Hand-over note after the visit to the school-kit supplier

They sell technology kits to secondary schools and want a line follower robot kit: a small, battery-driven wheeled robot that follows a dark line on a light floor and notices obstacles ahead. Pupils build it, program it and race it, so the working parts should stay in plain sight. They plan 3,000 kits a year.

What they need:

- It follows lines 15 to 20 mm wide on flat indoor floors, and turns right-angle corners on the spot.
- It reaches 0.5 m/s on a straight.
- It measures the distance to an obstacle ahead from 0.25 to 1.2 m.
- It runs for 3 hours on a charge, at a mean draw of 5 W.
- It charges in place from the charger they already supply: 8.4 V, 0.5 A, for 7.4 V lithium-ion packs, with a 5.5 x 2.1 mm plug, centre plus. Pupils must not be able to touch bare cells.
- It fits their storage tray: at most 200 mm wide, 180 mm long and 120 mm high, with its wiring.
- It weighs no more than 450 g, because small hands lift it by whatever they can reach.

It will be treated roughly. It will run into walls at full speed, which they put at 70 N on whatever touches first. Pupils push plugs home with up to 40 N while the robot stands on its wheels. They also hold the wheels still to see what happens, and that must not damage anything. A hard start must not throw the robot on its back.

Teachers repair the kits themselves. A complete drive must be exchangeable with hand tools and without soldering.

---

**What the classroom asks of it**

Three loads size the structure: 70 N on whatever touches a wall first, 40 N downward on the boards, and the reaction at the wheels. With the robot's own 4 N, a push over the axle puts (40 + 4) / 2 = 22 N on each wheel. The battery plug is 16 mm ahead of the axle and 30 mm to the left, and the skid 84 mm ahead. A push there, with 1.5 N of the robot's weight, puts 20 × (1 − 16 / 84 + 30 / 76) + 1.5 = 26 N on the left wheel.

Driving needs little. About 0.3 N of sliding drag, 0.1 N of rolling drag and 0.4 N to accelerate at 1 m/s² make 0.8 N. At a wheel radius of 31.5 mm that is 25 N mm, or 0.013 N m per wheel.

**Two wheels and a sliding nose**

Turning on the spot rules out a steered axle. Two separately driven wheels, 152 mm apart, turn the robot about the middle of its axle. The third support could be a ball caster, but only about 1 N rests on it, so a plain brass skid drags about 0.3 N and has nothing to clog.

The skid is 13.3 mm long. One of 18.7 mm would hold the deck level, but floor sensors about 5 mm tall would then hang nearly 14 mm above the floor. The shorter skid tips the deck 3.7 degrees nose down and brings them to 7 to 9 mm.

**The circuit board is the chassis**

A separate tray would need its own sensor board and hide the wiring. Instead, one 1.6 mm FR4 board carries the sensors and everything else. It runs back between the wheels, 120 mm wide, with 2 mm to each tyre.

Eight sensor stations follow the rounded nose. The middle pair straddles the centre line, 7 to 8 mm apart. The others follow at most 14 mm apart across the robot, because a 15 mm line would slip through gaps of 17 mm. The outer pair reaches about 44 mm to each side, and the two disc capacitors, whose leads come through the board, lie outside it.

Pack and controller cannot lie in a row: 51 mm of nose, 72 mm of pack and 92 mm of controller make 215 mm. So the controller stands over the pack on 28 mm posts, and the processor board plugs on top. The pack and its straps reach 22.5 mm, which leaves 5.5 mm under the controller and 4.3 mm under its soldered leads. The rear posts stand only 22 mm apart, so that they also stop the 40 mm wide pack from sliding back.

The battery plug stands at the controller's left side, 16 mm ahead of the axle, where wheels and skid take the push. At the rear edge, 29 mm behind the axle, 40 N would tip the robot on to its tail. The left posts are 77 mm apart and the plug is about halfway between them, so the controller bends with 40 N × 37 mm × 40 mm / 77 mm = 770 N mm. Over a strip 30 mm wide that gives about 60 MPa, well within FR4, and a sag of about 2 mm. The pack's leads climb behind the controller and come forward to the plug.

All three boards are FR4, etched, drilled and routed. The outline and slots of the chassis suit a router, with relieved corners where square tabs enter.

**Drives: the torque there is and the torque needed**

I buy the common right-angle gearmotor with 48:1 reduction. Its motor turns at 9,600 rpm at 6 V, so the wheel turns at 200 rpm, or 0.66 m/s. A 120:1 version would stop at 0.26 m/s.

The motor bridge limits current to 0.74 A. Less 0.2 A for friction, that gives 0.54 A × 4.97 mN m/A × 48 × 0.66 = 0.085 N m at the wheel, against 0.013 needed and 0.02 rated. A resettable fuse for each motor opens if a wheel is held for long.

The acetal shaft is the weak link. At its flats, 18.4 mm from the middle of the tyre, 26 N gives 478 N mm. The section modulus there is about 10 mm³, so the stress is 48 MPa, and acetal yields near 65.

**Holding a gearbox whose holes face sideways**

The gearbox's mounting holes run parallel to the axle, so they cannot be screwed to a flat deck. Cable ties alone would let the gearbox shift. A 1.5 mm steel plate therefore stands on the wheel side. Two M2.5 bolts pull the gearbox against it, two tabs locate it in the chassis, and two M3 screws from below hold its foot. One tie holds down the motor end.

Laser cutting and bending suit 3,000 of each hand. Both hands come from one blank, bent opposite ways.

**Seeing a wall, and hitting it**

A Sharp GP2Y0A02 infrared ranger covers 0.2 to 1.5 m; its shorter sister ends at 0.8 m. On a nose-down deck its beam would meet the floor after about 0.55 m, so its bracket leans it back 4 degrees and the beam runs nearly level.

The ranger stands 7 mm ahead of the board and takes a head-on collision. Two M3 x 25 screws of class 10.9 carry it as uprights. In a square hit each takes 35 N at 18.9 mm above its lower nut, or 661 N mm. On a core of 2.39 mm that is about 490 MPa. A class 4.8 screw, yielding near 340 MPa, would bend; class 10.9 yields near 940. In the chassis, 70 N × 22 mm over a strip 40 mm wide gives about 90 MPa, well within FR4.

The bracket is laser-cut steel, bent once and tapped for the ranger's screws.

**Three hours from a sealed pack**

The charger settles the chemistry. Two 18650 cells hold 2.6 Ah × 7.4 V = 19.2 Wh, enough for 3.8 hours at 5 W when full. Two smaller 14500 cells of 0.8 Ah would last 1.2 hours.

I buy the pack sealed, with its protection board inside and only two insulated leads coming out. Two hook-and-loop straps hold it, so no screw has to enter it. The charge socket is in the middle of the controller's rear edge. A series diode keeps its contacts dead, but charging then ends near 4.1 V a cell. There a cell holds about a tenth less, which leaves 19.2 × 0.9 / 5 = 3.5 hours. Cells of 2.2 Ah would last only 2.9.

**Wires that pupils can trace**

A 16-core ribbon arches from the nose to the controller and carries 5 V, ground and the eight sensor signals. Motors, ranger and pack each have their own plug. The leads loop freely beside and above the boards, which makes them easy to follow and also easy to snag. Lifting the robot by one hangs 4 N on a plug or solder joint, so they need tying to the boards; those ties aren't in the model yet. A missing pin on each processor strip, with that way of its socket plugged, prevents reversed fitting.

**Building and repairing**

Skid, uprights, posts and pack stops go on the chassis first. Then come the gearmotors with their plates, the wheels, the pack, the controller and the processor. The ranger bracket, ribbon and ranger follow, and the remaining plugs come last.

To change a drive, unplug it, cut one tie and remove two foot screws. The gearbox has 5.6 mm of air below the controller and its plate's tabs are 2.5 mm deep, so it lifts free and slides out sideways. Spares need their leads already soldered on. The pack comes out only after the controller is taken off.

**Check against the brief**

- Size: met, at 180 mm wide, about 160 mm long and about 105 mm high over the wire loops.
- Mass: not yet shown. The first estimate was 360 g, but the pieces add up to about 410 g of the 450 g allowed, without floor sensors, chips and solder, which the model lacks, and without the lead ties, guard and stouter uprights still to be added; to be weighed before release.
- Speed: met at 6 V. With a stall torque of 0.16 N m, the rated load leaves 0.66 × (1 − 0.02 / 0.16) = 0.58 m/s. Just before the pack cuts off it falls to about 0.5 m/s; to be tested.
- Corners on the spot: met by the layout; the program's tracking is to be tested.
- Line width: met at 20 mm, and at 15 mm by calculation. Neighbouring stations are at most 14 mm apart, so a 15 mm line midway between two of them covers the middle of each, but by only (15 − 14) / 2 = 0.5 mm; to be tested. The program must remember on which side it last saw the line.
- Obstacle range: met, 0.2 to 1.5 m. Below 0.2 m the reading is ambiguous.
- Running time: met by calculation, at 2.6 × 7.4 × 0.9 / 5 = 3.5 hours with charging that ends at 4.1 V a cell; to be tested.
- Charging in place and no bare cells: met, with a 5.5 x 2.1 mm centre-plus socket and a sealed pack.
- Wall impact: square on, uprights, bracket and chassis hold by calculation, the bracket at 35 N × 3.8 mm or about 50 MPa. At an angle it is missed: on the ranger's edge one upright takes 63 N, or about 890 MPa, only 5 % below yield, and a tyre that touches first puts 70 × 18.4 = 1,290 N mm on its shaft, or about 130 MPa, twice the yield. Stouter uprights and a guard ahead of the tyres must be added. The ranger's own case is to be tested.
- 40 N push: the controller holds, at about 60 MPa. The shafts reach 0.7 of yield without the notch where their flats begin, so they aren't shown to hold until that is worked out. The battery plug lies ahead of the axle, between wheels and skid, so a push there doesn't tip the robot.
- Held wheel: current limit and fuses are provided; to be tested.
- Hard start: the nose will lift. The centre of mass is about 21 mm ahead of the axle, so 0.084 N m lifts the skid and the drives can give 0.17. The tail touches the floor at 23 degrees, with the mass still ahead of the axle by estimate, so the nose should drop back; to be tested. A gentle ramp in the program avoids it.
- Exchange of a drive: met, at the price of one new tie, and of another once the leads are tied to the boards.
- Working parts in plain sight: met for boards, motors and wiring, but the gearboxes hide their gears; the supplier must be asked whether that will do.

design.py (build123d, millimetres) builds the pieces and their assembly, and ends with product, the parts list, where each made piece names the folder of its shop programs. Part 1 of 2:

FILE: design.py
"""TrackMaster line follower: two gearmotors, eight floor sensors and an infrared ranger on three circuit boards."""

import math

from build123d import *


# Places are given on the deck: the top of the chassis, origin under the middle of the axle, nose toward -y.
BOARD_T = 1.6
M3, M3_CLEAR, M3_PITCH = 3.0, 3.2, 0.5
NUT_AF, NUT_H, HEAD_D, HEAD_H, SCREW_L = 5.5, 2.4, 5.6, 2.4, 6  # ISO 4032 and ISO 7045, M3
M25, M25_PITCH = 2.5, 0.45
BUTTON_HEADS = {M3: (5.7, 1.65, 2), M25: (4.7, 1.4, 1.5)}  # ISO 7380, class 10.9: across, high, key
THIN_NUT_H, BOLT_HEAD_H = 1.5, 2  # thin nut and ISO 4017 bolt, M3
DRAFT, FINE_DRAFT = 1.0, 0.6  # on moulded walls, and on shafts, bores and ribs
SIDES = (-1, 1)
ON_FLOOR = (Align.CENTER, Align.CENTER, Align.MIN)
HANGING = (Align.CENTER, Align.CENTER, Align.MAX)

# Chassis board
NOSE_R, NOSE_CENTRE_Y = 80, -21
WING_X, WING_Y = 59, -45
RELIEF_X, RELIEF_Y = 38.5, -33  # cut-out under each motor can
TAIL_X, TAIL_FRONT = 60, -21  # the deck runs back between the wheels at its full width, and carries the motor plates
TAIL_Y, TAIL_R = 50, 12  # it meets the floor at 23 degrees nose up, so the robot can't go over backward
ROUTER_R = 0.5
CORNER_R = 1.5
STATION_ANGLES = (-38, -25.5, -14, -3, 3, 14, 25.5, 38)  # floor sensors, about the centre of the nose; at most 14 apart across the robot
EMITTER_R, RECEIVER_R, RESISTOR_R = 73.2, 68.5, 77.2
DISC_ANGLE, DISC_R, DISC_D, DISC_T, DISC_REACH = 46, 75, 5, 1.6, 4

# Posts and skid
POST_AF, POST_L, POST_STUD, SHORT_POST_L = 5, 28, 6, 5
POST_THREAD, POST_DRILLED, TAP_DRILL, POST_MOUTH = 6, 8.5, 2.5, 3.3
POST_CHAMFER = 0.35
FRONT_POST = (35, -53)
REAR_POST = (11, 20)  # close together behind the battery pack; beside them the space between the decks is open to the rear
POSTS = [(side * x, y) for x, y in (FRONT_POST, REAR_POST) for side in SIDES]
SKID_Y, SKID_L, SKID_BALL_R, SKID_NECK_D, SKID_BLEND_R = -84, 13.3, 3.7, 5.3, 2

# Gearbox of the bought TT gearmotor: z along the output shaft, outward from the seam; the motor lies toward -y
MOTOR_X = 47
BOX_H, BOX_W, BOX_WALL = 22.4, 18.8, 1.4
BOX_REAR, BOX_FRONT, BOX_CORNER_R, BOX_EDGE_R = 11.2, -25.8, 5, 0.6
CRADLE_END, CRADLE_W, MOTOR_PLAY, NOSE_PLAY = -37, 17.4, 0.1, 0.03
VENT_Y, VENT_L, VENT_W = -29.5, 2, 6  # window in each side of the cradle
HOOK_Y, HOOK_L, HOOK_W, HOOK_H = -31, 2.5, 3.5, 0.8
TAIL_LUG_L, TAIL_LUG_W, TAIL_LUG_T, TAIL_LUG_HOLE = 5, 5, 1.4, 2.2
MOUNT_HOLE, MOUNT_D, MOUNT_BOSS_D = (8.75, -20.6), 2.8, 5  # TT gearmotor pattern, 17.5 apart
BOX_SCREW, BOX_SCREW_L, BOX_SCREW_BOSS_D = (5.6, -23.1), 14, 4.4
TAPPING_D, TAPPING_PILOT, TAPPING_CLEAR = 2, 1.5, 2.1
WELL_D, WELL_DEPTH, WELL_PAD_D = 4, 1.8, 4.9  # the heads of the case screws lie sunk
PEG, PEG_D, PEG_L, PEG_PLAY, PEG_BOSS_D = (8.2, 8.2), 1.6, 2.5, 0.15, 3.7
PIN_D, PIN_L, PIN_FLATS, PIN_END_PLAY, PIN_BOSS_D, PIN_BOSS_H = 2, 18, 1.5, 0.6, 4.4, 2.2
KNURL_D, KNURL_ROOT_D, KNURL_TEETH = 2.15, 1.85, 12  # on the motor shaft
RUN_BORE, SEAT_BORE, PRESS_BORE, END_PLAY = 2.06, 2.02, 1.95, 0.1
SHAFT_D, SHAFT_FLATS, SHAFT_END, FLAT_L = 5.4, 3.7, 18.4, 7.8  # TT double-flat shaft
SHAFT_PLAY, COLLAR_D, COLLAR_PLAY, LEAD_IN = 0.08, 7.4, 0.2, 0.3
AXLE_Z = BOX_H / 2
ROOM_Z = BOX_W / 2 - BOX_WALL
COLLAR_TOP = ROOM_Z - COLLAR_PLAY

# Gears: 27/9 x 36/9 x 30/15 x 30/15 = 48:1
MODULE, PRESSURE_ANGLE, ADDENDUM, DEDENDUM, BACKLASH = 0.5, 20, 1.0, 1.25, 0.05
TIP_LIMIT = 1.2  # modules above the pitch circle; it keeps a land on the nine-tooth pinions
MOTOR_TEETH, CROWN_TEETH, CROWN_PINION_TEETH, SECOND_TEETH, PINION_TEETH, WHEEL_TEETH = 9, 27, 9, 36, 15, 30
FAST_SHIFT, SLOW_SHIFT = 0.3, 0.15  # profile shift: plus on the pinion, minus on its wheel
GEAR_PIN_Y = -MODULE * (PINION_TEETH + WHEEL_TEETH) / 2
CROWN_Z, CROWN_ROOT_Z, CROWN_TIP_Z, CROWN_PINION_TOP = -4.5, -2.95, -1.95, 1.0
CROWN_FLANKS = ((6.7, 1.15, 0.45), (7.8, 1.55, 0.28))  # radius, tooth width at root and at tip
SECOND_Z, SECOND_W, THIRD_Z, THIRD_W, OUTPUT_W = -1.4, 2.0, 3.0, 1.7, 2.9
OUTPUT_Z = THIRD_Z + THIRD_W + END_PLAY
SPACER_D, STUB_SPACER_D, COLLAR_T = 3.4, 5, 1.4
MOTOR_PINION_L = 5

# Size 130 motor: z along its shaft from the front face; the tags are on the flat at +y
CAN_D, CAN_FLATS, CAN_L, CAN_WALL, CAP_L = 20, 15, 20, 0.5, 5
NOSE_BOSS_D, NOSE_BOSS_H, CAP_BOSS_D, CAP_BOSS_H, CAP_BOSS_FLAT = 6, 1.6, 10, 2, 4
ROTOR_FRONT, ROTOR_REAR = 9.5, -28.5
STACK_D, STACK_Z, STACK_L, COMMUTATOR_D, BUSH_BORE = 12.6, -14, 9, 4, 2.05
CRIMP_W, TAG_X, TAG_Y, TAG_Z, TAG_W, TAG_EYE, LEAF_T = 3.6, 5.8, 9.2, -22.3, 2, 0.8, 0.3
MOTOR_Y = -25.95
STRAP_W, STRAP_T, STRAP_RING_D, STRAP_END = 8.4, 1, 15.4, -3.2
STRAP_STRETCH = 0.6  # it is moulded so much short, and pulls the motor home

# Bought wheel: z along the axle from the middle of the tread
WHEEL_X = 76
TYRE_R, TYRE_W, TYRE_LIP_R, TYRE_SIDE, TYRE_BORE_R = 31.5, 28, 26.5, 2, 28.4
TYRE_CROWN, TREAD_SHOULDER_R, CASING_SHOULDER_R = 0.6, 3.6, 2.5  # the tread falls so far toward each side, and rolls over into the wall
TREAD_DEPTH, BLOCKS, BLOCK_L, BLOCK_CORNER_R = 0.8, 26, 5.4, 0.5
BLOCK_ROWS = ((2, 2.6, -0.7, -14), (5.9, 2.5, 0.7, 20), (10.3, 3.6, 2.6, 20))  # from the middle outward: place, width, stagger, slant of the ends
RIM_WALL = 1.5
RIM_R, RIM_W = 29.1, TYRE_W - 2 * TYRE_SIDE  # the tyre is stretched 2.5 % on it
SPOKES, SPOKE_W, SPOKE_T, WINDOW_RADII, RIB_T, RIB_H = 5, 7, 2, (9, 25), 1.2, 4.5
HUB_BOSS_D, HUB_FLOOR, HUB_BORE, SOCKET_PLAY = 8.6, 1.8, 5.6, 0.1
HUB_SCREW_D, HUB_SCREW_L, HUB_SCREW_PILOT, HUB_SCREW_CLEAR = 1.7, 8, 1.2, 2
SOCKET_FLOOR = MOTOR_X + SHAFT_END - WHEEL_X

# Motor plates: two bolts through the gearbox's mounting holes draw it on to the web; two tabs locate the plate, and its foot is screwed to the chassis
SHEET_T, SHEET_PLAY, BEND_R = 1.5, 0.25, 1
BEND_OUTSIDE = BEND_R + SHEET_T
PLATE_X, PLATE_FRONT, PLATE_KNEE, PLATE_REAR, PLATE_HEEL_H, PLATE_R = MOTOR_X + BOX_W / 2, -24.5, -8, 32, 7, 2
PLATE_TABS_Y, PLATE_TAB_L, PLATE_TAB_H, PLATE_LEAD_IN = (-14, 5), 5, 2.5, 0.6
PLATE_HUB_HOLE, PLATE_BOSS_HOLE, MOUNT_BOLT_L = 10.5, 4.8, 22
FOOT_FRONT, FOOT_W, FOOT_SCREW_IN, FOOT_SCREWS_Y = 13.5, 11, 6.4, (18, 27.5)  # width and screws from the web's inner face

# Cable ties, 2.5 wide; each goes round the motor's cradle and a strip of the chassis that is as wide
TIE_W, TIE_T, TIE_HEAD, TIE_HEAD_H, TIE_TAIL = 2.5, 1, 4.6, 3.6, 1.6
TIE_Y = -27.3
TIE_SLOT = (1.4, 3.6)
TIE_SLOT_X, WAIST_X = MOTOR_X - (CRADLE_W + TIE_SLOT[0]) / 2, MOTOR_X + CRADLE_W / 2

# Ranger, Sharp GP2Y0A02: z forward from the back of its ears, y up
RANGER_Y, RANGER_Z = -90.5, 21.3
RANGER_LIFT = 4  # degrees above the nose-down deck, so that its beam runs level over the whole 1.5 m
RANGER_W, RANGER_H, RANGER_BACK, RANGER_STEP, RANGER_WAIST, RANGER_FRONT = 29.5, 13, -4.1, 5.5, 10.5, 17.5
EAR_X, EAR_R, EAR_T = 18.5, 3.75, 1.5
HOOD_H, HOOD_DROP, HOOD_WALLS, LENS_Z = 11.4, 0.5, (0.7, 1.1), 13
HOODS = {"emitter": (-10.35, 8.8), "detector": (9.55, 10.4)}  # middle and width
TAB_X, TAB_W, TAB_DROP, PH_W, PH_T, PH_DROP, PH_PITCH, PH_Z = -0.4, 10, 11.5, 8, 4.4, 14.8, 2, 3.5  # JST PH, three ways
PH_GRIP = 0.04  # the plug's friction lock
UPRIGHT_Y, UPRIGHT_L = -80.5, 25  # the heads stand at least 1.3 clear of the floor sensors
BRACKET_Z, BRACKET_TAB_W, BRACKET_CORNER_R = 16.8, 7, 2.5
BRACKET_FRONT, BRACKET_BACK, RIBBON_NOTCH = -5, 4.5, (24, 2)  # from the uprights; the notch's width, and its floor

# Battery pack, two 18650 cells in a sealed case
STOP_X, STOP_Y = 8, -60  # two nylon posts keep it off the ribbon's header
HOLDER_W, HOLDER_L, HOLDER_H, HOLDER_R, HOLDER_WALL, HOLDER_SEAM = 40, 72, 21, 3, 1.2, 15
HOLDER_Y = STOP_Y + (POST_AF + HOLDER_L) / 2
GUARD_W, GUARD_H, GUARD_T, GUARD_PAD = 34, 16, 1, (3, 3)  # protection board, and its pads for the leads
LINK_W, LINK_T, TAP_W, TAP_RISE, CONTACT_T = 6, 0.3, 3, 6.5, 1  # nickel strips
CELL_D, CELL_L, CELL_X = 18.4, 65, 9.6  # 2600 mAh
CELL_Z = HOLDER_WALL + CELL_D / 2
CELL_FRONT = HOLDER_WALL + LINK_T - HOLDER_L / 2
GUARD_Y = CELL_FRONT + CELL_L + CONTACT_T
BELT_W, BELT_T, BELT_LAP, BELT_SLOT, BELT_OFFSET = 12, 1.5, 32, (2, 13.2), 23  # hook-and-loop straps, closed under the chassis
BELTS_Y = [HOLDER_Y + side * BELT_OFFSET for side in SIDES]

# Controller and processor boards
CONTROLLER_W, CONTROLLER_FRONT = 80, -57
CONTROLLER_REAR = 35
CONTROLLER_TOP = POST_L + BOARD_T
PROCESSOR_AT, PROCESSOR_W = (-2, -14), 42
PROCESSOR_L = 28
PITCH, PIN, LEAD, LEAD_HOLE, LEAD_L = 2.54, 0.64, 0.5, 1.0, 2.8  # 0.1 inch headers
VH_POST, SWITCH_TAG, WIDE_HOLE = 1.14, 1.3, 1.7  # JST VH, SS-12D10 and PJ-102AH
STRIP_WAYS, STRIP_X, STRIP_H, SOCKET_H = 10, 12.7, 2.5, 8.5
STRIP_KEY = 1  # the second way of each strip has no pin, and its socket is plugged: the processor goes on one way only
PROCESSOR_Z = CONTROLLER_TOP + SOCKET_H + STRIP_H
RIBBON_WAYS, RIBBON_PITCH, RIBBON_RIB = 16, 1.27, 0.08  # the grooves between its cores are deeper
RIBBON_RISE_Y, RIBBON_ARCH_R, RIBBON_TOP, RIBBON_BEND = -76.5, 10.5, 59.5, 4.5
BOX_HEADER, BOX_HEADER_FLOOR, RIBBON_PLUG, RIBBON_SLOTS = (28, 8.9, 9), 2.4, (24.9, 6, 16), (8.6, 13)  # DIN 41651
KK_BASE, KK_PLUG_H, JUMPER_H, VH_PITCH, VH_PLUG_H = 3.3, 13.5, 14.7, 3.96, 13.3
KK_W, KK_DEPTH = 5.6, 5.8
VH_W, VH_FRONT, VH_BACK, VH_WALL, VH_CATCH, VH_LEVER = 7.9, -4.8, 2, (5.5, 1.2, 9.4), (0.5, 2), (4, 1)  # JST B2P-VH-B, its lock toward +y
JACK_BODY, JACK_MOUTH, JACK_FLANGE, JACK_BORE, JACK_PIN = (14.4, 9, 11), 10.7, 3.5, 6.3, 2  # for a 5.5 x 2.1 plug
CAPACITOR_D, CAPACITOR_H = 8, 12
WIRE_D, SIGNAL_D, SLEEVE_D, SHRINK_D = 1.5, 1.2, 3.3, 2.2

# Where the parts stand that are pieces of their own: x, y and the angle of their row of leads
CHASSIS_HEADER_AT = (0, -68.5, 0)
RIBBON_HEADER_AT = (0, -42, 0)
MOTOR_HEADERS_AT = [(-35, -37, 90), (35, -37, -90)]
RANGER_HEADER_AT = (-27, -44.6, 0)
BATTERY_HEADER_AT = (-30, -16, 180)  # ahead of the axle, so that a push can't tip the robot; its latch faces the nose, with a finger's room before and behind
JACK_AT = (-2.35, 25, 90)  # its mouth lies on the centre line
CAPACITORS_AT = [(side * 27.5, -51, 90) for side in SIDES]
MODE_SWITCH_AT = (18.5, -50.5, 90)
REGULATOR_AT = (26, -3, 0)
FUSE_AT = (-28.5, 2.5, 0)
POWER_SWITCH_AT = (22, 30, 180)
STRIPS_AT = [(side * STRIP_X, 0, 90) for side in SIDES]
SOCKETS_AT = [(PROCESSOR_AT[0] + x, PROCESSOR_AT[1], turn) for x, _, turn in STRIPS_AT]


def row(count, pitch=PITCH, y=0.0):
    return [((k - (count - 1) / 2) * pitch, y) for k in range(count)]


def on_nose(radius, angle):
    return radius * math.sin(math.radians(angle)), NOSE_CENTRE_Y - radius * math.cos(math.radians(angle))


DISCS_AT = [(*on_nose(DISC_R - DISC_REACH, side * DISC_ANGLE), side * DISC_ANGLE) for side in SIDES]
RIBBON_PINS = row(RIBBON_WAYS // 2, y=-PITCH / 2) + row(RIBBON_WAYS // 2, y=PITCH / 2)
CAPACITOR_PINS, DISC_PINS, FUSE_PINS = row(2, 3.5), row(2, 2.5), row(2, 5.08)
MODE_PINS, POWER_PINS, BATTERY_PINS = row(2, 3 * PITCH), row(3, 4.7), row(2, VH_PITCH)
JACK_PINS = [*row(2, 6, -2.35), (0, 2.35)]
STRIP_PINS = [pin for k, pin in enumerate(row(STRIP_WAYS)) if k != STRIP_KEY]

# The robot stands on both tyres and the skid, nose down.
SKID_DROP = AXLE_Z + BOARD_T + SKID_L - SKID_BALL_R
TILT = math.degrees(math.asin((TYRE_R - SKID_BALL_R) / math.hypot(SKID_Y, SKID_DROP)) - math.atan2(SKID_DROP, -SKID_Y))
DECK = Pos(0, 0, TYRE_R) * Rot(TILT, 0, 0) * Pos(0, 0, -AXLE_Z)


def standing(at, z=0.0):
    return Pos(at[0], at[1], z) * Rot(0, 0, at[2])


def lead_places(*parts):
    return [standing(at) * Pos(*pin) for at, pins in parts for pin in pins]


def both(point):
    return [(side * point[0], point[1]) for side in SIDES]


def slope(angle):
    return math.tan(math.radians(angle))


# ---------------------------------------------------------------- boards

PACK_STOPS = both((STOP_X, STOP_Y))
FOOT_SCREWS = [(side * (PLATE_X - FOOT_SCREW_IN), y) for side in SIDES for y in FOOT_SCREWS_Y]
CHASSIS_HOLES = [*POSTS, *both((EAR_X, UPRIGHT_Y)), (0, SKID_Y), *PACK_STOPS, *FOOT_SCREWS]


def chassis_outline():
    tip_y = NOSE_CENTRE_Y - math.sqrt(NOSE_R**2 - WING_X**2)
    flank = [(WING_X, tip_y), (WING_X, WING_Y), (RELIEF_X, WING_Y), (RELIEF_X, RELIEF_Y), (WAIST_X, RELIEF_Y), (WAIST_X, TAIL_FRONT),
             (TAIL_X, TAIL_FRONT), (TAIL_X, TAIL_Y)]
    slot_w, slot_l = SHEET_T + SHEET_PLAY, PLATE_TAB_L + SHEET_PLAY
    with BuildSketch() as outline:
        with BuildLine():
            ThreePointArc((-WING_X, tip_y), on_nose(NOSE_R, 0), (WING_X, tip_y))
            Polyline(*flank, *[(-x, y) for x, y in reversed(flank)])
        make_face()
        corners = outline.vertices().group_by(Axis.Y)
        fillet([v for group in corners[:-1] for v in group], CORNER_R)
        fillet(outline.vertices().group_by(Axis.Y)[-1], TAIL_R)
        with Locations(*both((TIE_SLOT_X, TIE_Y))):
            RectangleRounded(*TIE_SLOT, ROUTER_R, mode=Mode.SUBTRACT)
        with Locations(*[point for y in PLATE_TABS_Y for point in both((PLATE_X + SHEET_T / 2, y))]):  # for the plates' tabs, with relieved corners
            Rectangle(slot_w, slot_l, mode=Mode.SUBTRACT)
            with GridLocations(slot_w, slot_l - 2 * ROUTER_R, 2, 2):
                Circle(ROUTER_R, mode=Mode.SUBTRACT)
        with Locations(*[point for y in BELTS_Y for point in both(((HOLDER_W + BELT_SLOT[0]) / 2, y))]):
            RectangleRounded(*BELT_SLOT, ROUTER_R, mode=Mode.SUBTRACT)
    return outline.sketch


def make_chassis_board():
    with BuildPart() as board:
        extrude(chassis_outline(), BOARD_T, dir=(0, 0, 1))
        with BuildSketch():
            with Locations(*CHASSIS_HOLES):
                Circle(M3_CLEAR / 2)
            with Locations(*lead_places((CHASSIS_HEADER_AT, RIBBON_PINS), *[(at, DISC_PINS) for at in DISCS_AT])):
                Circle(LEAD_HOLE / 2)
        extrude(amount=BOARD_T, mode=Mode.SUBTRACT)
    return board.part


def controller_outline():
    with BuildSketch() as outline:
        with Locations((0, (CONTROLLER_FRONT + CONTROLLER_REAR) / 2)):
            RectangleRounded(CONTROLLER_W, CONTROLLER_REAR - CONTROLLER_FRONT, CORNER_R)
    return outline.sketch


def make_controller_board():
    leads = lead_places(
        (RIBBON_HEADER_AT, RIBBON_PINS), (RANGER_HEADER_AT, row(3)), (REGULATOR_AT, row(3)), (MODE_SWITCH_AT, MODE_PINS), (FUSE_AT, FUSE_PINS),
        *[(at, row(2)) for at in MOTOR_HEADERS_AT], *[(at, CAPACITOR_PINS) for at in CAPACITORS_AT], *[(at, row(STRIP_WAYS)) for at in SOCKETS_AT])
    with BuildPart() as board:
        extrude(controller_outline(), BOARD_T)
        with BuildSketch():
            with Locations(*POSTS):
                Circle(M3_CLEAR / 2)
            with Locations(*leads):
                Circle(LEAD_HOLE / 2)
            with Locations(*lead_places((POWER_SWITCH_AT, POWER_PINS), (BATTERY_HEADER_AT, BATTERY_PINS), (JACK_AT, JACK_PINS))):
                Circle(WIDE_HOLE / 2)
        extrude(amount=BOARD_T, mode=Mode.SUBTRACT)
    return board.part


def processor_outline():
    with BuildSketch() as outline:
        RectangleRounded(PROCESSOR_W, PROCESSOR_L, CORNER_R)
    return outline.sketch


def make_processor_board():
    with BuildPart() as board:
        extrude(processor_outline(), BOARD_T)
        with BuildSketch():
            with Locations(*lead_places(*[(at, row(STRIP_WAYS)) for at in STRIPS_AT])):
                Circle(LEAD_HOLE / 2)
        extrude(amount=BOARD_T, mode=Mode.SUBTRACT)
    return board.part


# ---------------------------------------------------------------- bought posts; skid, bracket, motor plates


def hexagon(across_flats):
    with BuildSketch() as section:
        RegularPolygon(across_flats / 2, 6, major_radius=False)
    return section.sketch


def blind_thread():
    """Half section of the M3 hole in the foot of a post or the skid."""
    r = M3 / 2
    with BuildSketch() as section:
        Polygon((0, 0), (POST_MOUTH / 2, 0), (r, POST_MOUTH / 2 - r), (r, POST_THREAD), (TAP_DRILL / 2, POST_THREAD), (TAP_DRILL / 2, POST_DRILLED),
                (0, POST_DRILLED + TAP_DRILL / 2 / slope(59)), align=None)
    return section.sketch


def make_long_post():
    """M3 spacer, female below and male above."""
    r, top = M3 / 2, POST_L + POST_STUD
    with BuildPart() as post:
        extrude(hexagon(POST_AF), POST_L)
        with BuildSketch(Plane.XZ):
            Polygon((0, POST_L), (r, POST_L), (r, top - POST_CHAMFER), (r - POST_CHAMFER, top), (0, top), align=None)
        revolve(axis=Axis.Z)
        revolve(Plane.XZ * blind_thread(), Axis.Z, mode=Mode.SUBTRACT)
    return post.part


def make_short_post():
    with BuildPart() as post:
        extrude(hexagon(POST_AF), SHORT_POST_L)
        with Locations(Plane.XY.offset(SHORT_POST_L), Plane.YX):
            CounterSinkHole(M3 / 2, POST_MOUTH / 2, counter_sink_angle=90)
    return post.part


def make_pack_stop():  # nylon M3 spacer with its stud downward
    with BuildPart() as stop:
        Cylinder(M3 / 2, POST_STUD, align=HANGING)
        chamfer(stop.edges().group_by(Axis.Z)[0], POST_CHAMFER)
        extrude(hexagon(POST_AF), SHORT_POST_L)
    return stop.part


def skid_profile():
    """Half section; the shoulder that lies against the board is at 0 and the ball is up."""
    neck, ball_z = SKID_NECK_D / 2, SKID_L - SKID_BALL_R
    meet = ball_z - math.sqrt(SKID_BALL_R**2 - neck**2)
    with BuildSketch() as profile:
        with BuildLine():
            Polyline((0, SKID_L), (0, 0), (neck, 0), (neck, meet))
            ThreePointArc((neck, meet), (SKID_BALL_R, ball_z), (0, SKID_L))
        make_face()
        fillet(profile.vertices().sort_by(Axis.Y)[-2], SKID_BLEND_R)
    return profile.sketch


def make_skid():
    with BuildPart() as skid:
        revolve(Plane.XZ * skid_profile(), Axis.Z)
        revolve(Plane.XZ * blind_thread(), Axis.Z, mode=Mode.SUBTRACT)
    return skid.part


# The bracket's origin is on its underside, midway between the uprights. EAR_FACE is the front of its two tabs, at the ear holes.
EAR_FACE = Plane((0, RANGER_Y - UPRIGHT_Y, RANGER_Z - BRACKET_Z), x_dir=(1, 0, 0), z_dir=(0, -1, slope(RANGER_LIFT)))
EAR_RISE = (RANGER_Z - BRACKET_Z - BEND_OUTSIDE - BEND_OUTSIDE * math.sin(math.radians(RANGER_LIFT))) / math.cos(math.radians(RANGER_LIFT))  # from the bend to the hole
BEND_Y = EAR_FACE.from_local_coords((0, -EAR_RISE, -BEND_OUTSIDE)).Y


def bracket_plan(tab_end):
    """The bar with its two tabs lying flat, out to y = tab_end; it clears the ranger's body in front and the ribbon behind."""
    length, forward = BRACKET_BACK - tab_end, (Align.CENTER, Align.MAX)
    with BuildSketch() as plan:
        with Locations(*both((EAR_X, BRACKET_BACK))):
            RectangleRounded(BRACKET_TAB_W, length, BRACKET_CORNER_R, align=forward)
        with Locations((0, BRACKET_BACK)):
            Rectangle(2 * EAR_X, BRACKET_BACK - BRACKET_FRONT + SHEET_T, align=forward)
        with Locations((0, BRACKET_FRONT)):
            RectangleRounded(2 * EAR_X - BRACKET_TAB_W, length, SHEET_T / 2, align=forward, mode=Mode.SUBTRACT)
        with Locations((0, RIBBON_NOTCH[1])):
            RectangleRounded(RIBBON_NOTCH[0], length, SHEET_T / 2, align=(Align.CENTER, Align.MIN), mode=Mode.SUBTRACT)
        with Locations(*both((EAR_X, 0))):
            Circle(M3_CLEAR / 2, mode=Mode.SUBTRACT)
    return plan.sketch


def make_ranger_bracket():  # one bent bar on both uprights: they aim it, and its bend levels the beam
    with BuildPart() as bend:
        with BuildSketch(Plane.XZ.offset(-BEND_Y)):
            with Locations(*both((EAR_X, SHEET_T / 2))):
                Rectangle(BRACKET_TAB_W, SHEET_T)
        revolve(axis=Axis((0, BEND_Y, BEND_OUTSIDE), (-1, 0, 0)), revolution_arc=90 + RANGER_LIFT)
    with BuildPart() as bracket:
        extrude(bracket_plan(2 * BEND_Y), SHEET_T, dir=(0, 0, 1))
        split(bisect_by=Plane.ZX.offset(BEND_Y))
        add(bend.part)
        with BuildSketch(EAR_FACE) as tabs:
            with Locations(*both((EAR_X, -EAR_RISE))):
                Rectangle(BRACKET_TAB_W, EAR_RISE + BRACKET_TAB_W / 2, align=(Align.CENTER, Align.MIN))
            fillet(tabs.vertices().group_by(Axis.Y)[-1], BRACKET_CORNER_R)
            with Locations(*both((EAR_X, 0))):
                Circle(M3 / 2, mode=Mode.SUBTRACT)
        extrude(amount=-SHEET_T)
    return bracket.part


# A motor plate's origin is on the deck, under the axle, in the face that the gearbox lies against.
PLATE_BOLTS = [(MOUNT_HOLE[1], AXLE_Z + side * MOUNT_HOLE[0]) for side in SIDES]


def plate_web():
    """x is the deck's y, and y the height above the deck; the bend of the foot starts behind a relief."""
    relief = FOOT_FRONT - SHEET_T
    with BuildSketch() as web:
        Polygon((PLATE_FRONT, 0), (relief, 0), (relief, BEND_OUTSIDE), (PLATE_REAR, BEND_OUTSIDE), (PLATE_REAR, PLATE_HEEL_H), (PLATE_KNEE, BOX_H), (PLATE_FRONT, BOX_H), align=None)
        fillet([v for v in web.vertices() if v.Y > BEND_OUTSIDE or v.X < 0], PLATE_R)
        with Locations((relief + SHEET_T / 2, BEND_OUTSIDE)):
            SlotOverall(2 * SHEET_T, SHEET_T, rotation=90, mode=Mode.SUBTRACT)
        with Locations(*[(y, 0) for y in PLATE_TABS_Y]):
            Rectangle(PLATE_TAB_L, PLATE_TAB_H, align=(Align.CENTER, Align.MAX))
        chamfer(web.vertices().group_by(Axis.Y)[0], PLATE_LEAD_IN)
        with Locations((GEAR_PIN_Y, AXLE_Z)):
            Circle(PLATE_BOSS_HOLE / 2, mode=Mode.SUBTRACT)
        with Locations((0, AXLE_Z)):
            Circle(PLATE_HUB_HOLE / 2, mode=Mode.SUBTRACT)
    return web.sketch


def plate_foot(width):
    """x is the deck's y; the foot reaches from y = 0 to -width."""
    with BuildSketch() as foot:
        with Locations((FOOT_FRONT, 0)):
            Rectangle(PLATE_REAR - FOOT_FRONT, width, align=(Align.MIN, Align.MAX))
        fillet(foot.vertices().group_by(Axis.Y)[0], PLATE_R)
    return foot.sketch


def make_right_motor_plate():
    with BuildPart() as bend:
        with BuildSketch(Plane.XY.offset(BEND_OUTSIDE)):
            with Locations((0, FOOT_FRONT)):
                Rectangle(SHEET_T, PLATE_REAR - FOOT_FRONT, align=(Align.MIN, Align.MIN))
        revolve(axis=Axis((-BEND_R, 0, BEND_OUTSIDE), (0, 1, 0)), revolution_arc=90)
    with BuildPart() as plate:
        with BuildSketch(Plane.YZ):
            add(plate_web())
            with Locations(*PLATE_BOLTS):
                Circle(M25 / 2, mode=Mode.SUBTRACT)
        extrude(amount=SHEET_T, dir=(1, 0, 0))
        add(bend.part)
        with BuildSketch(Plane((-BEND_R, 0, SHEET_T), x_dir=(0, 1, 0), z_dir=(0, 0, -1))):
            add(plate_foot(FOOT_W - BEND_R))
            with Locations(*[(y, BEND_R - FOOT_SCREW_IN) for y in FOOT_SCREWS_Y]):
                Circle(M3 / 2, mode=Mode.SUBTRACT)
        extrude(amount=SHEET_T, dir=(0, 0, -1))
    return plate.part


def make_left_motor_plate():  # the same blank, bent the other way
    with BuildPart() as plate:
        add(mirror(make_right_motor_plate(), Plane.YZ, mode=Mode.PRIVATE))
    return plate.part


# ---------------------------------------------------------------- bought: gearbox


def box_plan(inset=0.0):
    with BuildSketch() as plan:
        with Locations((0, (BOX_REAR + BOX_FRONT) / 2)):
            Rectangle(BOX_H - 2 * inset, BOX_REAR - BOX_FRONT - 2 * inset)
        fillet(plan.vertices().group_by(Axis.Y)[-1], BOX_CORNER_R - inset)
    return plan.sketch


def cradle(radius, height, start, end):
    """Half of the motor's flat-sided round from y = start forward to y = end, both ends drafted."""
    lean = height * slope(DRAFT)
    with BuildPart() as body:
        with BuildSketch(Plane.YZ):
            Polygon((end, 0), (start, 0), (start - lean, height), (end + lean, height), align=None)
        extrude(amount=BOX_H, both=True)
        Cylinder(radius, -4 * end, rotation=(90, 0, 0), mode=Mode.INTERSECT)
    return body.part


def core_pin(tip_d, length):
    """The room that a drafted pin leaves, from its root at z = 0 up to its tip."""
    with BuildPart() as pin:
        Cone(tip_d / 2 + length * slope(FINE_DRAFT), tip_d / 2, length, align=ON_FLOOR)
    return pin.part


def gearbox_shell():
    """What both halves share; the seam is at z = 0."""
    flat = CRADLE_W / 2
    with BuildPart() as room:
        extrude(box_plan(BOX_WALL), ROOM_Z, taper=DRAFT)
        fillet(room.edges().group_by(Axis.Z)[-1], BOX_WALL / 4)
        for points, radius in ((both(MOUNT_HOLE), MOUNT_BOSS_D / 2), (both(BOX_SCREW), BOX_SCREW_BOSS_D / 2), (both(PEG), PEG_BOSS_D / 2)):
            with Locations(*points):  # bosses, tied into the walls
                Cone(radius, radius + ROOM_Z * slope(FINE_DRAFT), ROOM_Z, align=ON_FLOOR, mode=Mode.SUBTRACT)
        with BuildSketch():  # the corners behind the front bosses stay full
            with Locations(*both((MOUNT_HOLE[0], BOX_SCREW[1]))):
                Rectangle(3.6, 3.6)
        extrude(amount=ROOM_Z, mode=Mode.SUBTRACT)
    with BuildPart() as shell:
        extrude(box_plan(), BOX_W / 2)
        fillet(shell.edges().group_by(Axis.Z)[-1], BOX_EDGE_R)
        add(cradle(BOX_H / 2 - MOTOR_PLAY, flat, BOX_FRONT + BOX_WALL / 2, CRADLE_END))
        with BuildSketch(Plane.YZ):  # hook for the strap, with its ramp
            Polygon((HOOK_Y - HOOK_L, flat), (HOOK_Y, flat), (HOOK_Y, flat + HOOK_H), (HOOK_Y - HOOK_H, flat + HOOK_H), align=None)
        extrude(amount=HOOK_W / 2, both=True)
        with BuildSketch():  # tail lug
            with Locations((0, BOX_REAR + (TAIL_LUG_L - BOX_WALL) / 2)):
                RectangleRounded(TAIL_LUG_W, TAIL_LUG_L + BOX_WALL, BOX_EDGE_R)
            with Locations((0, BOX_REAR + TAIL_LUG_L / 2)):
                Circle(TAIL_LUG_HOLE / 2, mode=Mode.SUBTRACT)
        extrude(amount=TAIL_LUG_T)
        add(room.part, mode=Mode.SUBTRACT)
        add(cradle(CAN_D / 2 + MOTOR_PLAY, CAN_FLATS / 2 + MOTOR_PLAY, BOX_FRONT, CRADLE_END - BOX_WALL), mode=Mode.SUBTRACT)
        with Locations((0, BOX_FRONT, 0)):  # pilot for the motor's nose
            Cylinder(NOSE_BOSS_D / 2 + NOSE_PLAY, 4 * BOX_WALL, rotation=(90, 0, 0), mode=Mode.SUBTRACT)
        with Locations((0, VENT_Y, 0)):
            Box(VENT_W, VENT_L, BOX_W, align=ON_FLOOR, mode=Mode.SUBTRACT)
        with Locations((0, 0, ROOM_Z)):  # plain bearing of the shaft
            Cylinder((SHAFT_D + SHAFT_PLAY) / 2, BOX_WALL, align=ON_FLOOR, mode=Mode.SUBTRACT)
            Cone((SHAFT_D + SHAFT_PLAY) / 2 + LEAD_IN, (SHAFT_D + SHAFT_PLAY) / 2, LEAD_IN, align=ON_FLOOR, mode=Mode.SUBTRACT)
        with Locations(*both(MOUNT_HOLE)):
            add(core_pin(MOUNT_D, BOX_W / 2), mode=Mode.SUBTRACT)
    return shell.part


def make_outer_half():
    with BuildPart() as half:
        add(gearbox_shell())
        with Locations((0, GEAR_PIN_Y, BOX_W / 2)):  # locating boss, for the motor plate; it takes the end of the gear pin
            Cylinder(PIN_BOSS_D / 2, PIN_BOSS_H, align=ON_FLOOR)
        with Locations((0, GEAR_PIN_Y, ROOM_Z)):
            Cylinder(SEAT_BORE / 2, PIN_L - 2 * ROOM_Z + PIN_END_PLAY, align=ON_FLOOR, mode=Mode.SUBTRACT)
            Cone(SEAT_BORE / 2 + LEAD_IN, SEAT_BORE / 2, LEAD_IN, align=ON_FLOOR, mode=Mode.SUBTRACT)
        with Locations(*[(x, y, ROOM_Z) for x, y in both(BOX_SCREW)]):
            Cylinder(WELL_PAD_D / 2, WELL_DEPTH, align=HANGING)
        with Locations(*[(x, y, BOX_W / 2) for x, y in both(BOX_SCREW)]):
            Cylinder(WELL_D / 2, WELL_DEPTH, align=HANGING, mode=Mode.SUBTRACT)
        with Locations(*both(BOX_SCREW)):
            add(core_pin(TAPPING_CLEAR, BOX_W / 2), mode=Mode.SUBTRACT)
        with Locations(*both(PEG)):
            Cylinder(PEG_D / 2, PEG_L - LEAD_IN, align=HANGING)
            with Locations((0, 0, LEAD_IN - PEG_L)):
                Cone(PEG_D / 2 - LEAD_IN, PEG_D / 2, LEAD_IN, align=HANGING)
    return half.part


def make_inner_half():
    seat = END_PLAY - CROWN_Z
    with BuildPart() as half:
        add(gearbox_shell())
        with Locations((0, GEAR_PIN_Y, seat)):  # seat of the gear pin; the crown gear runs on its end
            Cone(PIN_BOSS_D / 2, PIN_BOSS_D / 2 + 0.1, ROOM_Z - seat, align=ON_FLOOR)
            Cylinder(SEAT_BORE / 2, ROOM_Z - seat, align=ON_FLOOR, mode=Mode.SUBTRACT)
            Cone(SEAT_BORE / 2 + LEAD_IN, SEAT_BORE / 2, LEAD_IN, align=ON_FLOOR, mode=Mode.SUBTRACT)
        with Locations(*both(BOX_SCREW)):
            add(core_pin(TAPPING_PILOT, ROOM_Z), mode=Mode.SUBTRACT)
        with Locations(*both(PEG)):
            Cylinder((PEG_D + PEG_PLAY) / 2, ROOM_Z, align=ON_FLOOR, mode=Mode.SUBTRACT)
    return half.part


def gear_outline(teeth, shift, gap_forward=False):
    """Involute teeth, one of them toward +y; or with a gap toward -y."""
    alpha, pitch_r = math.radians(PRESSURE_ANGLE), MODULE * teeth / 2
    base, tip, root = pitch_r * math.cos(alpha), pitch_r + MODULE * min(ADDENDUM + shift, TIP_LIMIT), pitch_r - MODULE * (DEDENDUM - shift)
    thickness, start = MODULE * (math.pi / 2 + 2 * shift * math.tan(alpha)) - BACKLASH, max(base, root)
    first = math.pi / teeth - math.pi / 2 if gap_forward else math.pi / 2

    def point(k, hand, r):
        roll = math.acos(min(1, base / r))
        angle = first + 2 * math.pi * k / teeth + hand * (thickness / (2 * pitch_r) + math.tan(alpha) - alpha - math.tan(roll) + roll)
        return r * math.cos(angle), r * math.sin(angle)

    with BuildSketch() as outline:
        with BuildLine():
            for k in range(teeth):
                for hand in SIDES:
                    ThreePointArc(*(point(k, hand, r) for r in (start, (start + tip) / 2, tip)))
                    if root < base:
                        Line(point(k, hand, root), point(k, hand, base))
                Line(point(k, -1, tip), point(k, 1, tip))
                Line(point(k, 1, root), point(k + 1, -1, root))
        make_face()
    return outline.sketch


def at_height(z, sketch):
    return Plane.XY.offset(z) * sketch


UP = (0, 0, 1)


def make_motor_pinion():
    with BuildPart() as pinion:
        extrude(gear_outline(MOTOR_TEETH, FAST_SHIFT), MOTOR_PINION_L, dir=UP)
        Hole(PRESS_BORE / 2)
        Cone(PRESS_BORE / 2 + LEAD_IN, PRESS_BORE / 2, LEAD_IN, align=ON_FLOOR, mode=Mode.SUBTRACT)
    return pinion.part


def make_crown_gear():
    with BuildPart() as tooth:
        for radius, root_w, tip_w in CROWN_FLANKS:
            with BuildSketch(Plane.XZ.offset(-radius)):
                Polygon((-root_w / 2, CROWN_ROOT_Z), (root_w / 2, CROWN_ROOT_Z), (tip_w / 2, CROWN_TIP_Z), (-tip_w / 2, CROWN_TIP_Z), align=None)
        loft(ruled=True)
    with BuildPart() as gear:
        with Locations((0, 0, CROWN_Z)):
            Cylinder(CROWN_FLANKS[1][0] + 0.1, CROWN_ROOT_Z - CROWN_Z, align=ON_FLOOR)
            Cylinder(SPACER_D / 2, THIRD_Z - END_PLAY - CROWN_Z, align=ON_FLOOR)
        with PolarLocations(0, CROWN_TEETH):
            add(tooth.part)
        extrude(at_height(CROWN_ROOT_Z, gear_outline(CROWN_PINION_TEETH, FAST_SHIFT)), CROWN_PINION_TOP - CROWN_ROOT_Z, dir=UP)
        Hole(RUN_BORE / 2)
        with Locations((0, 0, CROWN_Z)):
            Cone(RUN_BORE / 2 + LEAD_IN, RUN_BORE / 2, LEAD_IN, align=ON_FLOOR, mode=Mode.SUBTRACT)
    return gear.part


def compound_gear(teeth, shift, bottom, width, top, gap_forward):
    with BuildPart() as gear:
        extrude(at_height(bottom, gear_outline(teeth, -shift, gap_forward)), width, dir=UP)
        extrude(at_height(bottom + width, gear_outline(PINION_TEETH, SLOW_SHIFT, gap_forward)), top - bottom - width, dir=UP)
        Hole(RUN_BORE / 2)
        with Locations((0, 0, bottom)):
            Cone(RUN_BORE / 2 + LEAD_IN, RUN_BORE / 2, LEAD_IN, align=ON_FLOOR, mode=Mode.SUBTRACT)
    return gear.part


def make_second_gear():
    return compound_gear(SECOND_TEETH, FAST_SHIFT, SECOND_Z, SECOND_W, OUTPUT_Z - END_PLAY, True)


def make_third_gear():
    return compound_gear(WHEEL_TEETH, SLOW_SHIFT, THIRD_Z, THIRD_W, ROOM_Z - END_PLAY, False)


def double_flat(play=0.0):
    """The end of the shaft, or with play the hub's socket; the flats drive, and the screw draws the socket's floor on to the shaft."""
    with BuildPart() as end:
        with BuildSketch():
            Circle((SHAFT_D + play) / 2)
            Rectangle(SHAFT_FLATS + play, 2 * SHAFT_D, mode=Mode.INTERSECT)
        extrude(amount=FLAT_L, taper=FINE_DRAFT)
    return end.part


AXLE_PIN_END = SHAFT_END + HUB_FLOOR - HUB_SCREW_L - 1.2  # the hub screw stops short of the pin


def shaft_end(collar_z, hole_floor):
    """Thrust collar, journal and double-flat end with its screw hole, as both sides of the axle have them."""
    with BuildPart() as shaft:
        with Locations((0, 0, SHAFT_END - FLAT_L)):
            add(double_flat())
        chamfer(shaft.edges().group_by(Axis.Z)[-1], LEAD_IN)
        with Locations((0, 0, collar_z)):
            Cylinder(SHAFT_D / 2, SHAFT_END - FLAT_L - collar_z, align=ON_FLOOR)
            Cylinder(COLLAR_D / 2, COLLAR_TOP - collar_z, align=ON_FLOOR)
        with Locations(Pos(0, 0, SHAFT_END) * Rot(0, 180, 0)):
            add(core_pin(HUB_SCREW_PILOT, SHAFT_END - hole_floor), mode=Mode.SUBTRACT)
    return shaft.part


def pin_flats():
    with BuildSketch() as section:
        Circle(PIN_D / 2)
        Rectangle(PIN_FLATS, 2 * PIN_D, mode=Mode.INTERSECT)
    return section.sketch


def make_output_gear():
    with BuildPart() as gear:
        extrude(at_height(OUTPUT_Z, gear_outline(WHEEL_TEETH, -SLOW_SHIFT, True)), OUTPUT_W, dir=UP)
        add(shaft_end(OUTPUT_Z + OUTPUT_W, AXLE_PIN_END))
        extrude(pin_flats(), AXLE_PIN_END, dir=UP, mode=Mode.SUBTRACT)
        with Locations((0, 0, OUTPUT_Z)):
            Cone(PIN_D / 2 + LEAD_IN, PIN_FLATS / 2, 2 * LEAD_IN, align=ON_FLOOR, mode=Mode.SUBTRACT)
    return gear.part


STUB_Z, STUB_COLLAR_Z, STUB_PIN_END = END_PLAY - SECOND_Z, COLLAR_TOP - COLLAR_T, PIN_L - AXLE_PIN_END


def make_stub_shaft():
    """The idle end of the double shaft; its spacer carries the second gear."""
    with BuildPart() as stub:
        add(shaft_end(STUB_COLLAR_Z, STUB_PIN_END))
        with Locations((0, 0, STUB_Z)):
            Cone(STUB_SPACER_D / 2, STUB_SPACER_D / 2 + 0.1, STUB_COLLAR_Z - STUB_Z, align=ON_FLOOR)
        extrude(pin_flats(), STUB_PIN_END, dir=UP, mode=Mode.SUBTRACT)
        with Locations((0, 0, STUB_Z)):
            Cone(PIN_D / 2 + LEAD_IN, PIN_FLATS / 2, 2 * LEAD_IN, align=ON_FLOOR, mode=Mode.SUBTRACT)
    return stub.part


CAP_FACE = -CAN_L - CAP_L
STRAP_WINDOW = (HOOK_W + 0.5, HOOK_L + 0.5)
STRAP_WINDOW_Z = HOOK_Y - MOTOR_Y - STRAP_STRETCH - STRAP_WINDOW[1] / 2


def strap_side(out):
    """One side of the strap in section, so far outside its inner face."""
    knee = CRADLE_END - MOTOR_Y - 0.5
    return [(CAN_FLATS / 2 + 0.2 + out, CAP_FACE - out), (CRADLE_W / 2 + out, knee), (CRADLE_W / 2 + 0.1 + out, STRAP_END)]


def make_motor_strap():
    """Passes round the end cap and hooks on both halves; it lies in the motor's own frame."""
    half = strap_side(0) + strap_side(STRAP_T)[::-1]
    spread = (STRAP_END - CAP_FACE) * slope(FINE_DRAFT)
    with BuildPart() as strap:
        with BuildSketch(Plane.YZ):
            Polygon(*half, *[(-y, z) for y, z in reversed(half)], align=None)
        extrude(amount=STRAP_W, both=True)
        with BuildSketch(Plane.XZ):
            Polygon((-STRAP_W / 2 + spread, CAP_FACE - STRAP_T), (STRAP_W / 2 - spread, CAP_FACE - STRAP_T), (STRAP_W / 2, STRAP_END), (-STRAP_W / 2, STRAP_END), align=None)
        extrude(amount=BOX_W, both=True, mode=Mode.INTERSECT)
        with Locations((0, 0, CAP_FACE)):
            Cylinder(STRAP_RING_D / 2, STRAP_T, align=HANGING)
        Hole(CAP_BOSS_D / 2 + MOTOR_PLAY)
        with Locations((0, 0, STRAP_WINDOW_Z)):
            Box(STRAP_WINDOW[0], 2 * BOX_W, STRAP_WINDOW[1], mode=Mode.SUBTRACT)
    return strap.part


# ---------------------------------------------------------------- bought: wheel


def make_hub():
    top, narrow = RIM_W / 2, RIM_W * slope(FINE_DRAFT)
    mouth, under = SOCKET_FLOOR - FLAT_L, RIM_W / 2 - SPOKE_T
    with BuildPart() as rib:
        with BuildSketch(Plane.YZ):
            Polygon((-RIB_T / 2, under), (-RIB_T / 2 + 0.1, under - RIB_H), (RIB_T / 2 - 0.1, under - RIB_H), (RIB_T / 2, under), align=None)
        extrude(amount=RIM_R - RIM_WALL / 2, dir=(1, 0, 0))
    with BuildPart() as hub:
        with BuildSketch(Plane.XZ) as section:
            Polygon((0, mouth), (HUB_BOSS_D / 2, mouth), (HUB_BOSS_D / 2 + (under - mouth) * slope(DRAFT), under), (RIM_R - RIM_WALL - narrow, under),
                    (RIM_R - RIM_WALL, -top), (RIM_R, -top), (RIM_R - narrow, top), (0, top), align=None)
            fillet([v for v in section.vertices() if v.X > 0 and v.Y > 0], RIM_WALL / 2)
        revolve(axis=Axis.Z)
        with PolarLocations(0, SPOKES):
            add(rib.part)
        with BuildSketch(Plane.XY.offset(top)) as windows:
            Circle(WINDOW_RADII[1])
            Circle(WINDOW_RADII[0], mode=Mode.SUBTRACT)
            with PolarLocations(RIM_R / 2, SPOKES):
                Rectangle(RIM_R, SPOKE_W, mode=Mode.SUBTRACT)
            fillet(windows.vertices(), RIM_WALL)
        extrude(amount=-SPOKE_T, mode=Mode.SUBTRACT)
        with Locations((0, 0, mouth)):  # socket for the TT double-flat shaft
            add(double_flat(SOCKET_PLAY), mode=Mode.SUBTRACT)
            Cone(SHAFT_D / 2 + LEAD_IN, SHAFT_FLATS / 2, 1, align=ON_FLOOR, mode=Mode.SUBTRACT)
        with Locations((0, 0, SOCKET_FLOOR + HUB_FLOOR)):  # well for the centre screw
            depth = top - SOCKET_FLOOR - HUB_FLOOR
            Cone(HUB_BORE / 2, HUB_BORE / 2 + depth * slope(DRAFT), depth, align=ON_FLOOR, mode=Mode.SUBTRACT)
        Hole(HUB_SCREW_CLEAR / 2)
    return hub.part


def crowned_section(radius, shoulder_r):
    """From the lips out to a crowned face with round shoulders."""
    edge = TYRE_W / 2
    with BuildSketch() as section:
        with BuildLine():
            Polyline((radius - TYRE_CROWN, -edge), (TYRE_LIP_R, -edge), (TYRE_LIP_R, edge), (radius - TYRE_CROWN, edge))
            ThreePointArc((radius - TYRE_CROWN, -edge), (radius, 0), (radius - TYRE_CROWN, edge))
        make_face()
        fillet(section.vertices().group_by(Axis.X)[-1], shoulder_r)
    return Plane.XZ * section.sketch


def make_tyre():
    """An open casing whose lips reach down over both edges of the rim; six staggered rows of blocks stand on its crown."""
    with BuildPart() as blocks:
        with BuildSketch(Plane.YZ.offset(RIM_R)) as pitch:
            for side in SIDES:
                for place, width, stagger, slant in BLOCK_ROWS:
                    corners = [(end * BLOCK_L / 2 - across * slope(slant), across) for end, across in ((-1, -width / 2), (1, -width / 2), (1, width / 2), (-1, width / 2))]
                    with Locations((-side * stagger, side * place)):
                        Polygon(*corners, align=None)
            fillet(pitch.vertices(), BLOCK_CORNER_R)
        extrude(amount=TYRE_R, dir=(1, 0, 0))
        revolve(crowned_section(TYRE_R, TREAD_SHOULDER_R), Axis.Z, mode=Mode.INTERSECT)
    with BuildPart() as tyre:
        revolve(crowned_section(TYRE_R - TREAD_DEPTH, CASING_SHOULDER_R), Axis.Z)
        Cylinder(TYRE_BORE_R, RIM_W, mode=Mode.SUBTRACT)
        with PolarLocations(0, BLOCKS):
            add(blocks.part)
    return tyre.part


# ---------------------------------------------------------------- bought: motor


def can_section(inset=0.0):
    with BuildSketch() as section:
        Circle(CAN_D / 2 - inset)
        Rectangle(2 * CAN_D, CAN_FLATS - 2 * inset, mode=Mode.INTERSECT)
    return section.sketch

def knurl(length):
    with BuildPart() as teeth:
        with BuildSketch():
            Polygon(*[(Rot(0, 0, 180 * k / KNURL_TEETH) * Pos((KNURL_ROOT_D if k % 2 else KNURL_D) / 2, 0)).position for k in range(2 * KNURL_TEETH)], align=None)
        extrude(amount=length)
    return teeth.part


def make_motor_can():
    with BuildPart() as can:
        extrude(can_section(), -CAN_L)
        fillet(can.edges().group_by(Axis.Z)[-1], CAN_WALL)
        Cylinder(NOSE_BOSS_D / 2, NOSE_BOSS_H, align=ON_FLOOR)
        extrude(at_height(-CAN_WALL, can_section(CAN_WALL)), -CAN_L, mode=Mode.SUBTRACT)
        with Locations(*[(side * (CAN_D / 2 - 0.7), 0, -CAN_L) for side in SIDES]):  # tabs that hold the cap
            Box(1, CRIMP_W - 1, 2, align=HANGING)
        with Locations((0, 0, -3)):  # vent hole in each round side
            Cylinder(1, 2 * CAN_D, rotation=(0, 90, 0), mode=Mode.SUBTRACT)
        Hole(BUSH_BORE / 2)
    return can.part


def brush_outline():
    touch = COMMUTATOR_D / 2
    line = [(TAG_X, TAG_Y), (TAG_X, 5), (touch, 2), (touch, -2)]
    with BuildSketch() as outline:
        Polygon(*line, *[(x + LEAF_T, y - LEAF_T * (0 < k < 3)) for k, (x, y) in enumerate(reversed(line))], align=None)
    return outline.sketch


def make_motor_cap():
    with BuildPart() as cap:
        extrude(at_height(-CAN_L, can_section()), -CAP_L)
        fillet(cap.edges().group_by(Axis.Z)[0], 1)
        with BuildSketch(Plane.XY.offset(CAP_FACE)):
            Circle(CAP_BOSS_D / 2)
            with Locations((0, -CAP_BOSS_FLAT - CAP_BOSS_D / 2)):
                Rectangle(CAP_BOSS_D, CAP_BOSS_D, mode=Mode.SUBTRACT)
        extrude(amount=-CAP_BOSS_H)
        fillet(cap.edges().group_by(Axis.Z)[0], 0.5)
        extrude(at_height(-CAN_L, can_section(2)), 1.2 - CAP_L, mode=Mode.SUBTRACT)
        with Locations(*[(side * CAN_D / 2, 0, -CAN_L) for side in SIDES]):  # notches for the can's tabs
            Box(2.4, CRIMP_W, CAP_L, align=HANGING, mode=Mode.SUBTRACT)
        with Locations((0, 2.8, CAP_FACE)):  # vent slot
            Box(5.4, 0.8, 2 * CAP_BOSS_H + 1, mode=Mode.SUBTRACT)
        with Locations(*[Pos(0, 0, TAG_Z) * Rot(0, turn, 0) for turn in (0, 180)]):
            add(make_motor_brush(), mode=Mode.SUBTRACT)
        Hole(BUSH_BORE / 2)
    return cap.part


def make_motor_brush():
    """Spring leaf on the commutator; its other end is the solder tag."""
    with BuildPart() as brush:
        extrude(brush_outline(), TAG_W / 2, both=True)
        with Locations((TAG_X, TAG_Y - TAG_EYE, 0)):
            Cylinder(TAG_EYE / 2, 4 * LEAF_T, rotation=(0, 90, 0), mode=Mode.SUBTRACT)
    return brush.part


def make_motor_magnet():
    with BuildPart() as magnet:
        extrude(at_height(STACK_Z - 1.5, can_section(CAN_WALL)), STACK_L + 3)
        Hole(STACK_D / 2 + 0.4)
        split(bisect_by=Plane.YZ.offset(3.5))
    return magnet.part


def make_motor_rotor():  # shaft, three-pole stack and commutator
    with BuildPart() as rotor:
        with BuildSketch(Plane.XY.offset(STACK_Z)):
            Circle(STACK_D / 2)
            Circle(STACK_D / 2 - 0.9, mode=Mode.SUBTRACT)
            with PolarLocations(STACK_D / 2, 3, start_angle=60):
                Rectangle(3, 1.8, mode=Mode.SUBTRACT)
            with PolarLocations(2.9, 3):
                Rectangle(5.8, 1.6)
            Circle(COMMUTATOR_D / 2)
        extrude(amount=STACK_L)
        with Locations((0, 0, ROTOR_REAR)):
            Cylinder(PIN_D / 2, ROTOR_FRONT - MOTOR_PINION_L - ROTOR_REAR, align=ON_FLOOR)
        with Locations((0, 0, ROTOR_FRONT - MOTOR_PINION_L)):
            add(knurl(MOTOR_PINION_L))
        with Locations((0, 0, CAP_FACE + 1.3)):  # commutator and thrust sleeve
            Cylinder(COMMUTATOR_D / 2, -CAP_FACE - 1.4 - CAN_WALL, align=ON_FLOOR)
    return rotor.part


def make_motor_coil():
    with BuildPart() as coil:
        with BuildSketch(Plane.YZ.offset(2.1)):
            with Locations((0, STACK_Z + STACK_L / 2)):
                RectangleRounded(4.8, STACK_L + 4, 2)
                Rectangle(1.6, STACK_L, mode=Mode.SUBTRACT)
        extrude(amount=2.6)
    return coil.part


# ---------------------------------------------------------------- bought: ties, ranger, battery pack


def cable_tie(head):
    """Drawn tight round the motor's cradle and the board; x across, y up from the axle's height. head: where its lock lies."""
    def loop(out):
        with BuildSketch() as shape:
            with Locations((0, -BOARD_T / 2)):
                Rectangle(CRADLE_W + 2 * out, BOX_H + BOARD_T + 2 * out)
            with BuildSketch(mode=Mode.INTERSECT):
                Circle(BOX_H / 2 - MOTOR_PLAY + out)
                Rectangle(2 * BOX_W, BOX_H, align=(Align.CENTER, Align.MAX))
            if out:
                fillet(shape.vertices(), out)
        return shape.sketch

    with BuildPart() as tie:
        extrude(loop(TIE_T), TIE_W / 2, both=True)
        with Locations(head):
            Box(TIE_HEAD, TIE_HEAD_H, TIE_HEAD, align=(Align.CENTER, Align.MIN, Align.CENTER))
            with Locations((0.6, 0, 0)):
                Box(TIE_T, TIE_HEAD_H + TIE_TAIL, TIE_W, align=(Align.CENTER, Align.MIN, Align.CENTER))
        extrude(loop(0), TIE_HEAD, both=True, mode=Mode.SUBTRACT)
    return tie.part


def on_cradle(angle):
    return Pos(0, 0, -(TIE_HEAD - TIE_W) / 2) * Rot(0, 0, -angle) * Pos(0, BOX_H / 2 + 0.2)


def make_left_tie():
    return cable_tie(on_cradle(14))


def make_right_tie():
    return cable_tie(on_cradle(-42))


def hood_section(hood, mouth):
    middle, width = HOODS[hood]
    with BuildSketch() as section:
        with Locations((middle, -HOOD_DROP)):
            Rectangle(width - 2 * HOOD_WALLS[0] * mouth, HOOD_H - 2 * HOOD_WALLS[1] * mouth)
        if mouth and hood == "detector":
            chamfer(section.vertices(), 1.3)
        else:
            fillet(section.vertices(), 1 if mouth else 1.7)
    return section.sketch


def make_ranger_case():
    with BuildPart() as case:
        with Locations((0, 0, RANGER_BACK)):
            Box(RANGER_W, RANGER_H, RANGER_STEP - RANGER_BACK, align=ON_FLOOR)
        chamfer(case.edges().filter_by(Axis.Z), 0.5)
        with BuildSketch():
            SlotCenterToCenter(2 * EAR_X, 2 * EAR_R)
            with Locations(*both((EAR_X, 0))):
                Circle(M3_CLEAR / 2, mode=Mode.SUBTRACT)
        extrude(amount=EAR_T)
        with Locations((0, -0.7, 0)):  # bridge between the hoods, with its gate boss
            Box(14, 9, RANGER_WAIST, align=ON_FLOOR)
        with Locations((-4.1, 1.7, RANGER_WAIST)):
            Cylinder(1.3, 0.6, align=ON_FLOOR)
            Cylinder(0.6, 0.6, align=ON_FLOOR, mode=Mode.SUBTRACT)
        for hood, (middle, width) in HOODS.items():
            extrude(hood_section(hood, False), RANGER_FRONT)
            extrude(at_height(LENS_Z, hood_section(hood, True)), RANGER_FRONT, mode=Mode.SUBTRACT)
            with Locations((middle, RANGER_H / 2 - 1, RANGER_STEP)):  # latch windows
                Box(width - 2, 0.5, 3, mode=Mode.SUBTRACT)
        with Locations((TAB_X, -RANGER_H / 2, PH_Z - PH_T / 2 - 1.2)):  # way out for its board and socket
            Box(TAB_W, 2.6, RANGER_STEP, align=ON_FLOOR, mode=Mode.SUBTRACT)
    return case.part


def lens(hood):
    middle, width = HOODS[hood]
    radius, rise = width / 2 - HOOD_WALLS[0] - 0.1, 1.6
    with BuildPart() as glass:
        with BuildSketch(Plane.XZ):
            with BuildLine():
                Polyline((0, 1 + rise), (0, 0), (radius, 0), (radius, 1))
                TangentArc((0, 1 + rise), (radius, 1), tangent=(1, 0))
            make_face()
        revolve(axis=Axis.Z)
        extrude(Pos(-middle, HOOD_DROP) * hood_section(hood, True), 1)
    return glass.part


def make_emitter_lens():
    return lens("emitter")


def make_detector_lens():
    return lens("detector")


TAB_TOP = 1.3 - RANGER_H / 2


def make_ranger_tab():
    with BuildPart() as tab:
        with Locations((TAB_X, TAB_TOP, PH_Z - PH_T / 2)):
            Box(TAB_W, TAB_DROP + TAB_TOP, 1.2, align=(Align.CENTER, Align.MAX, Align.MAX))
        chamfer(tab.edges().filter_by(Axis.Z).group_by(Axis.Y)[0], 0.9)
    return tab.part
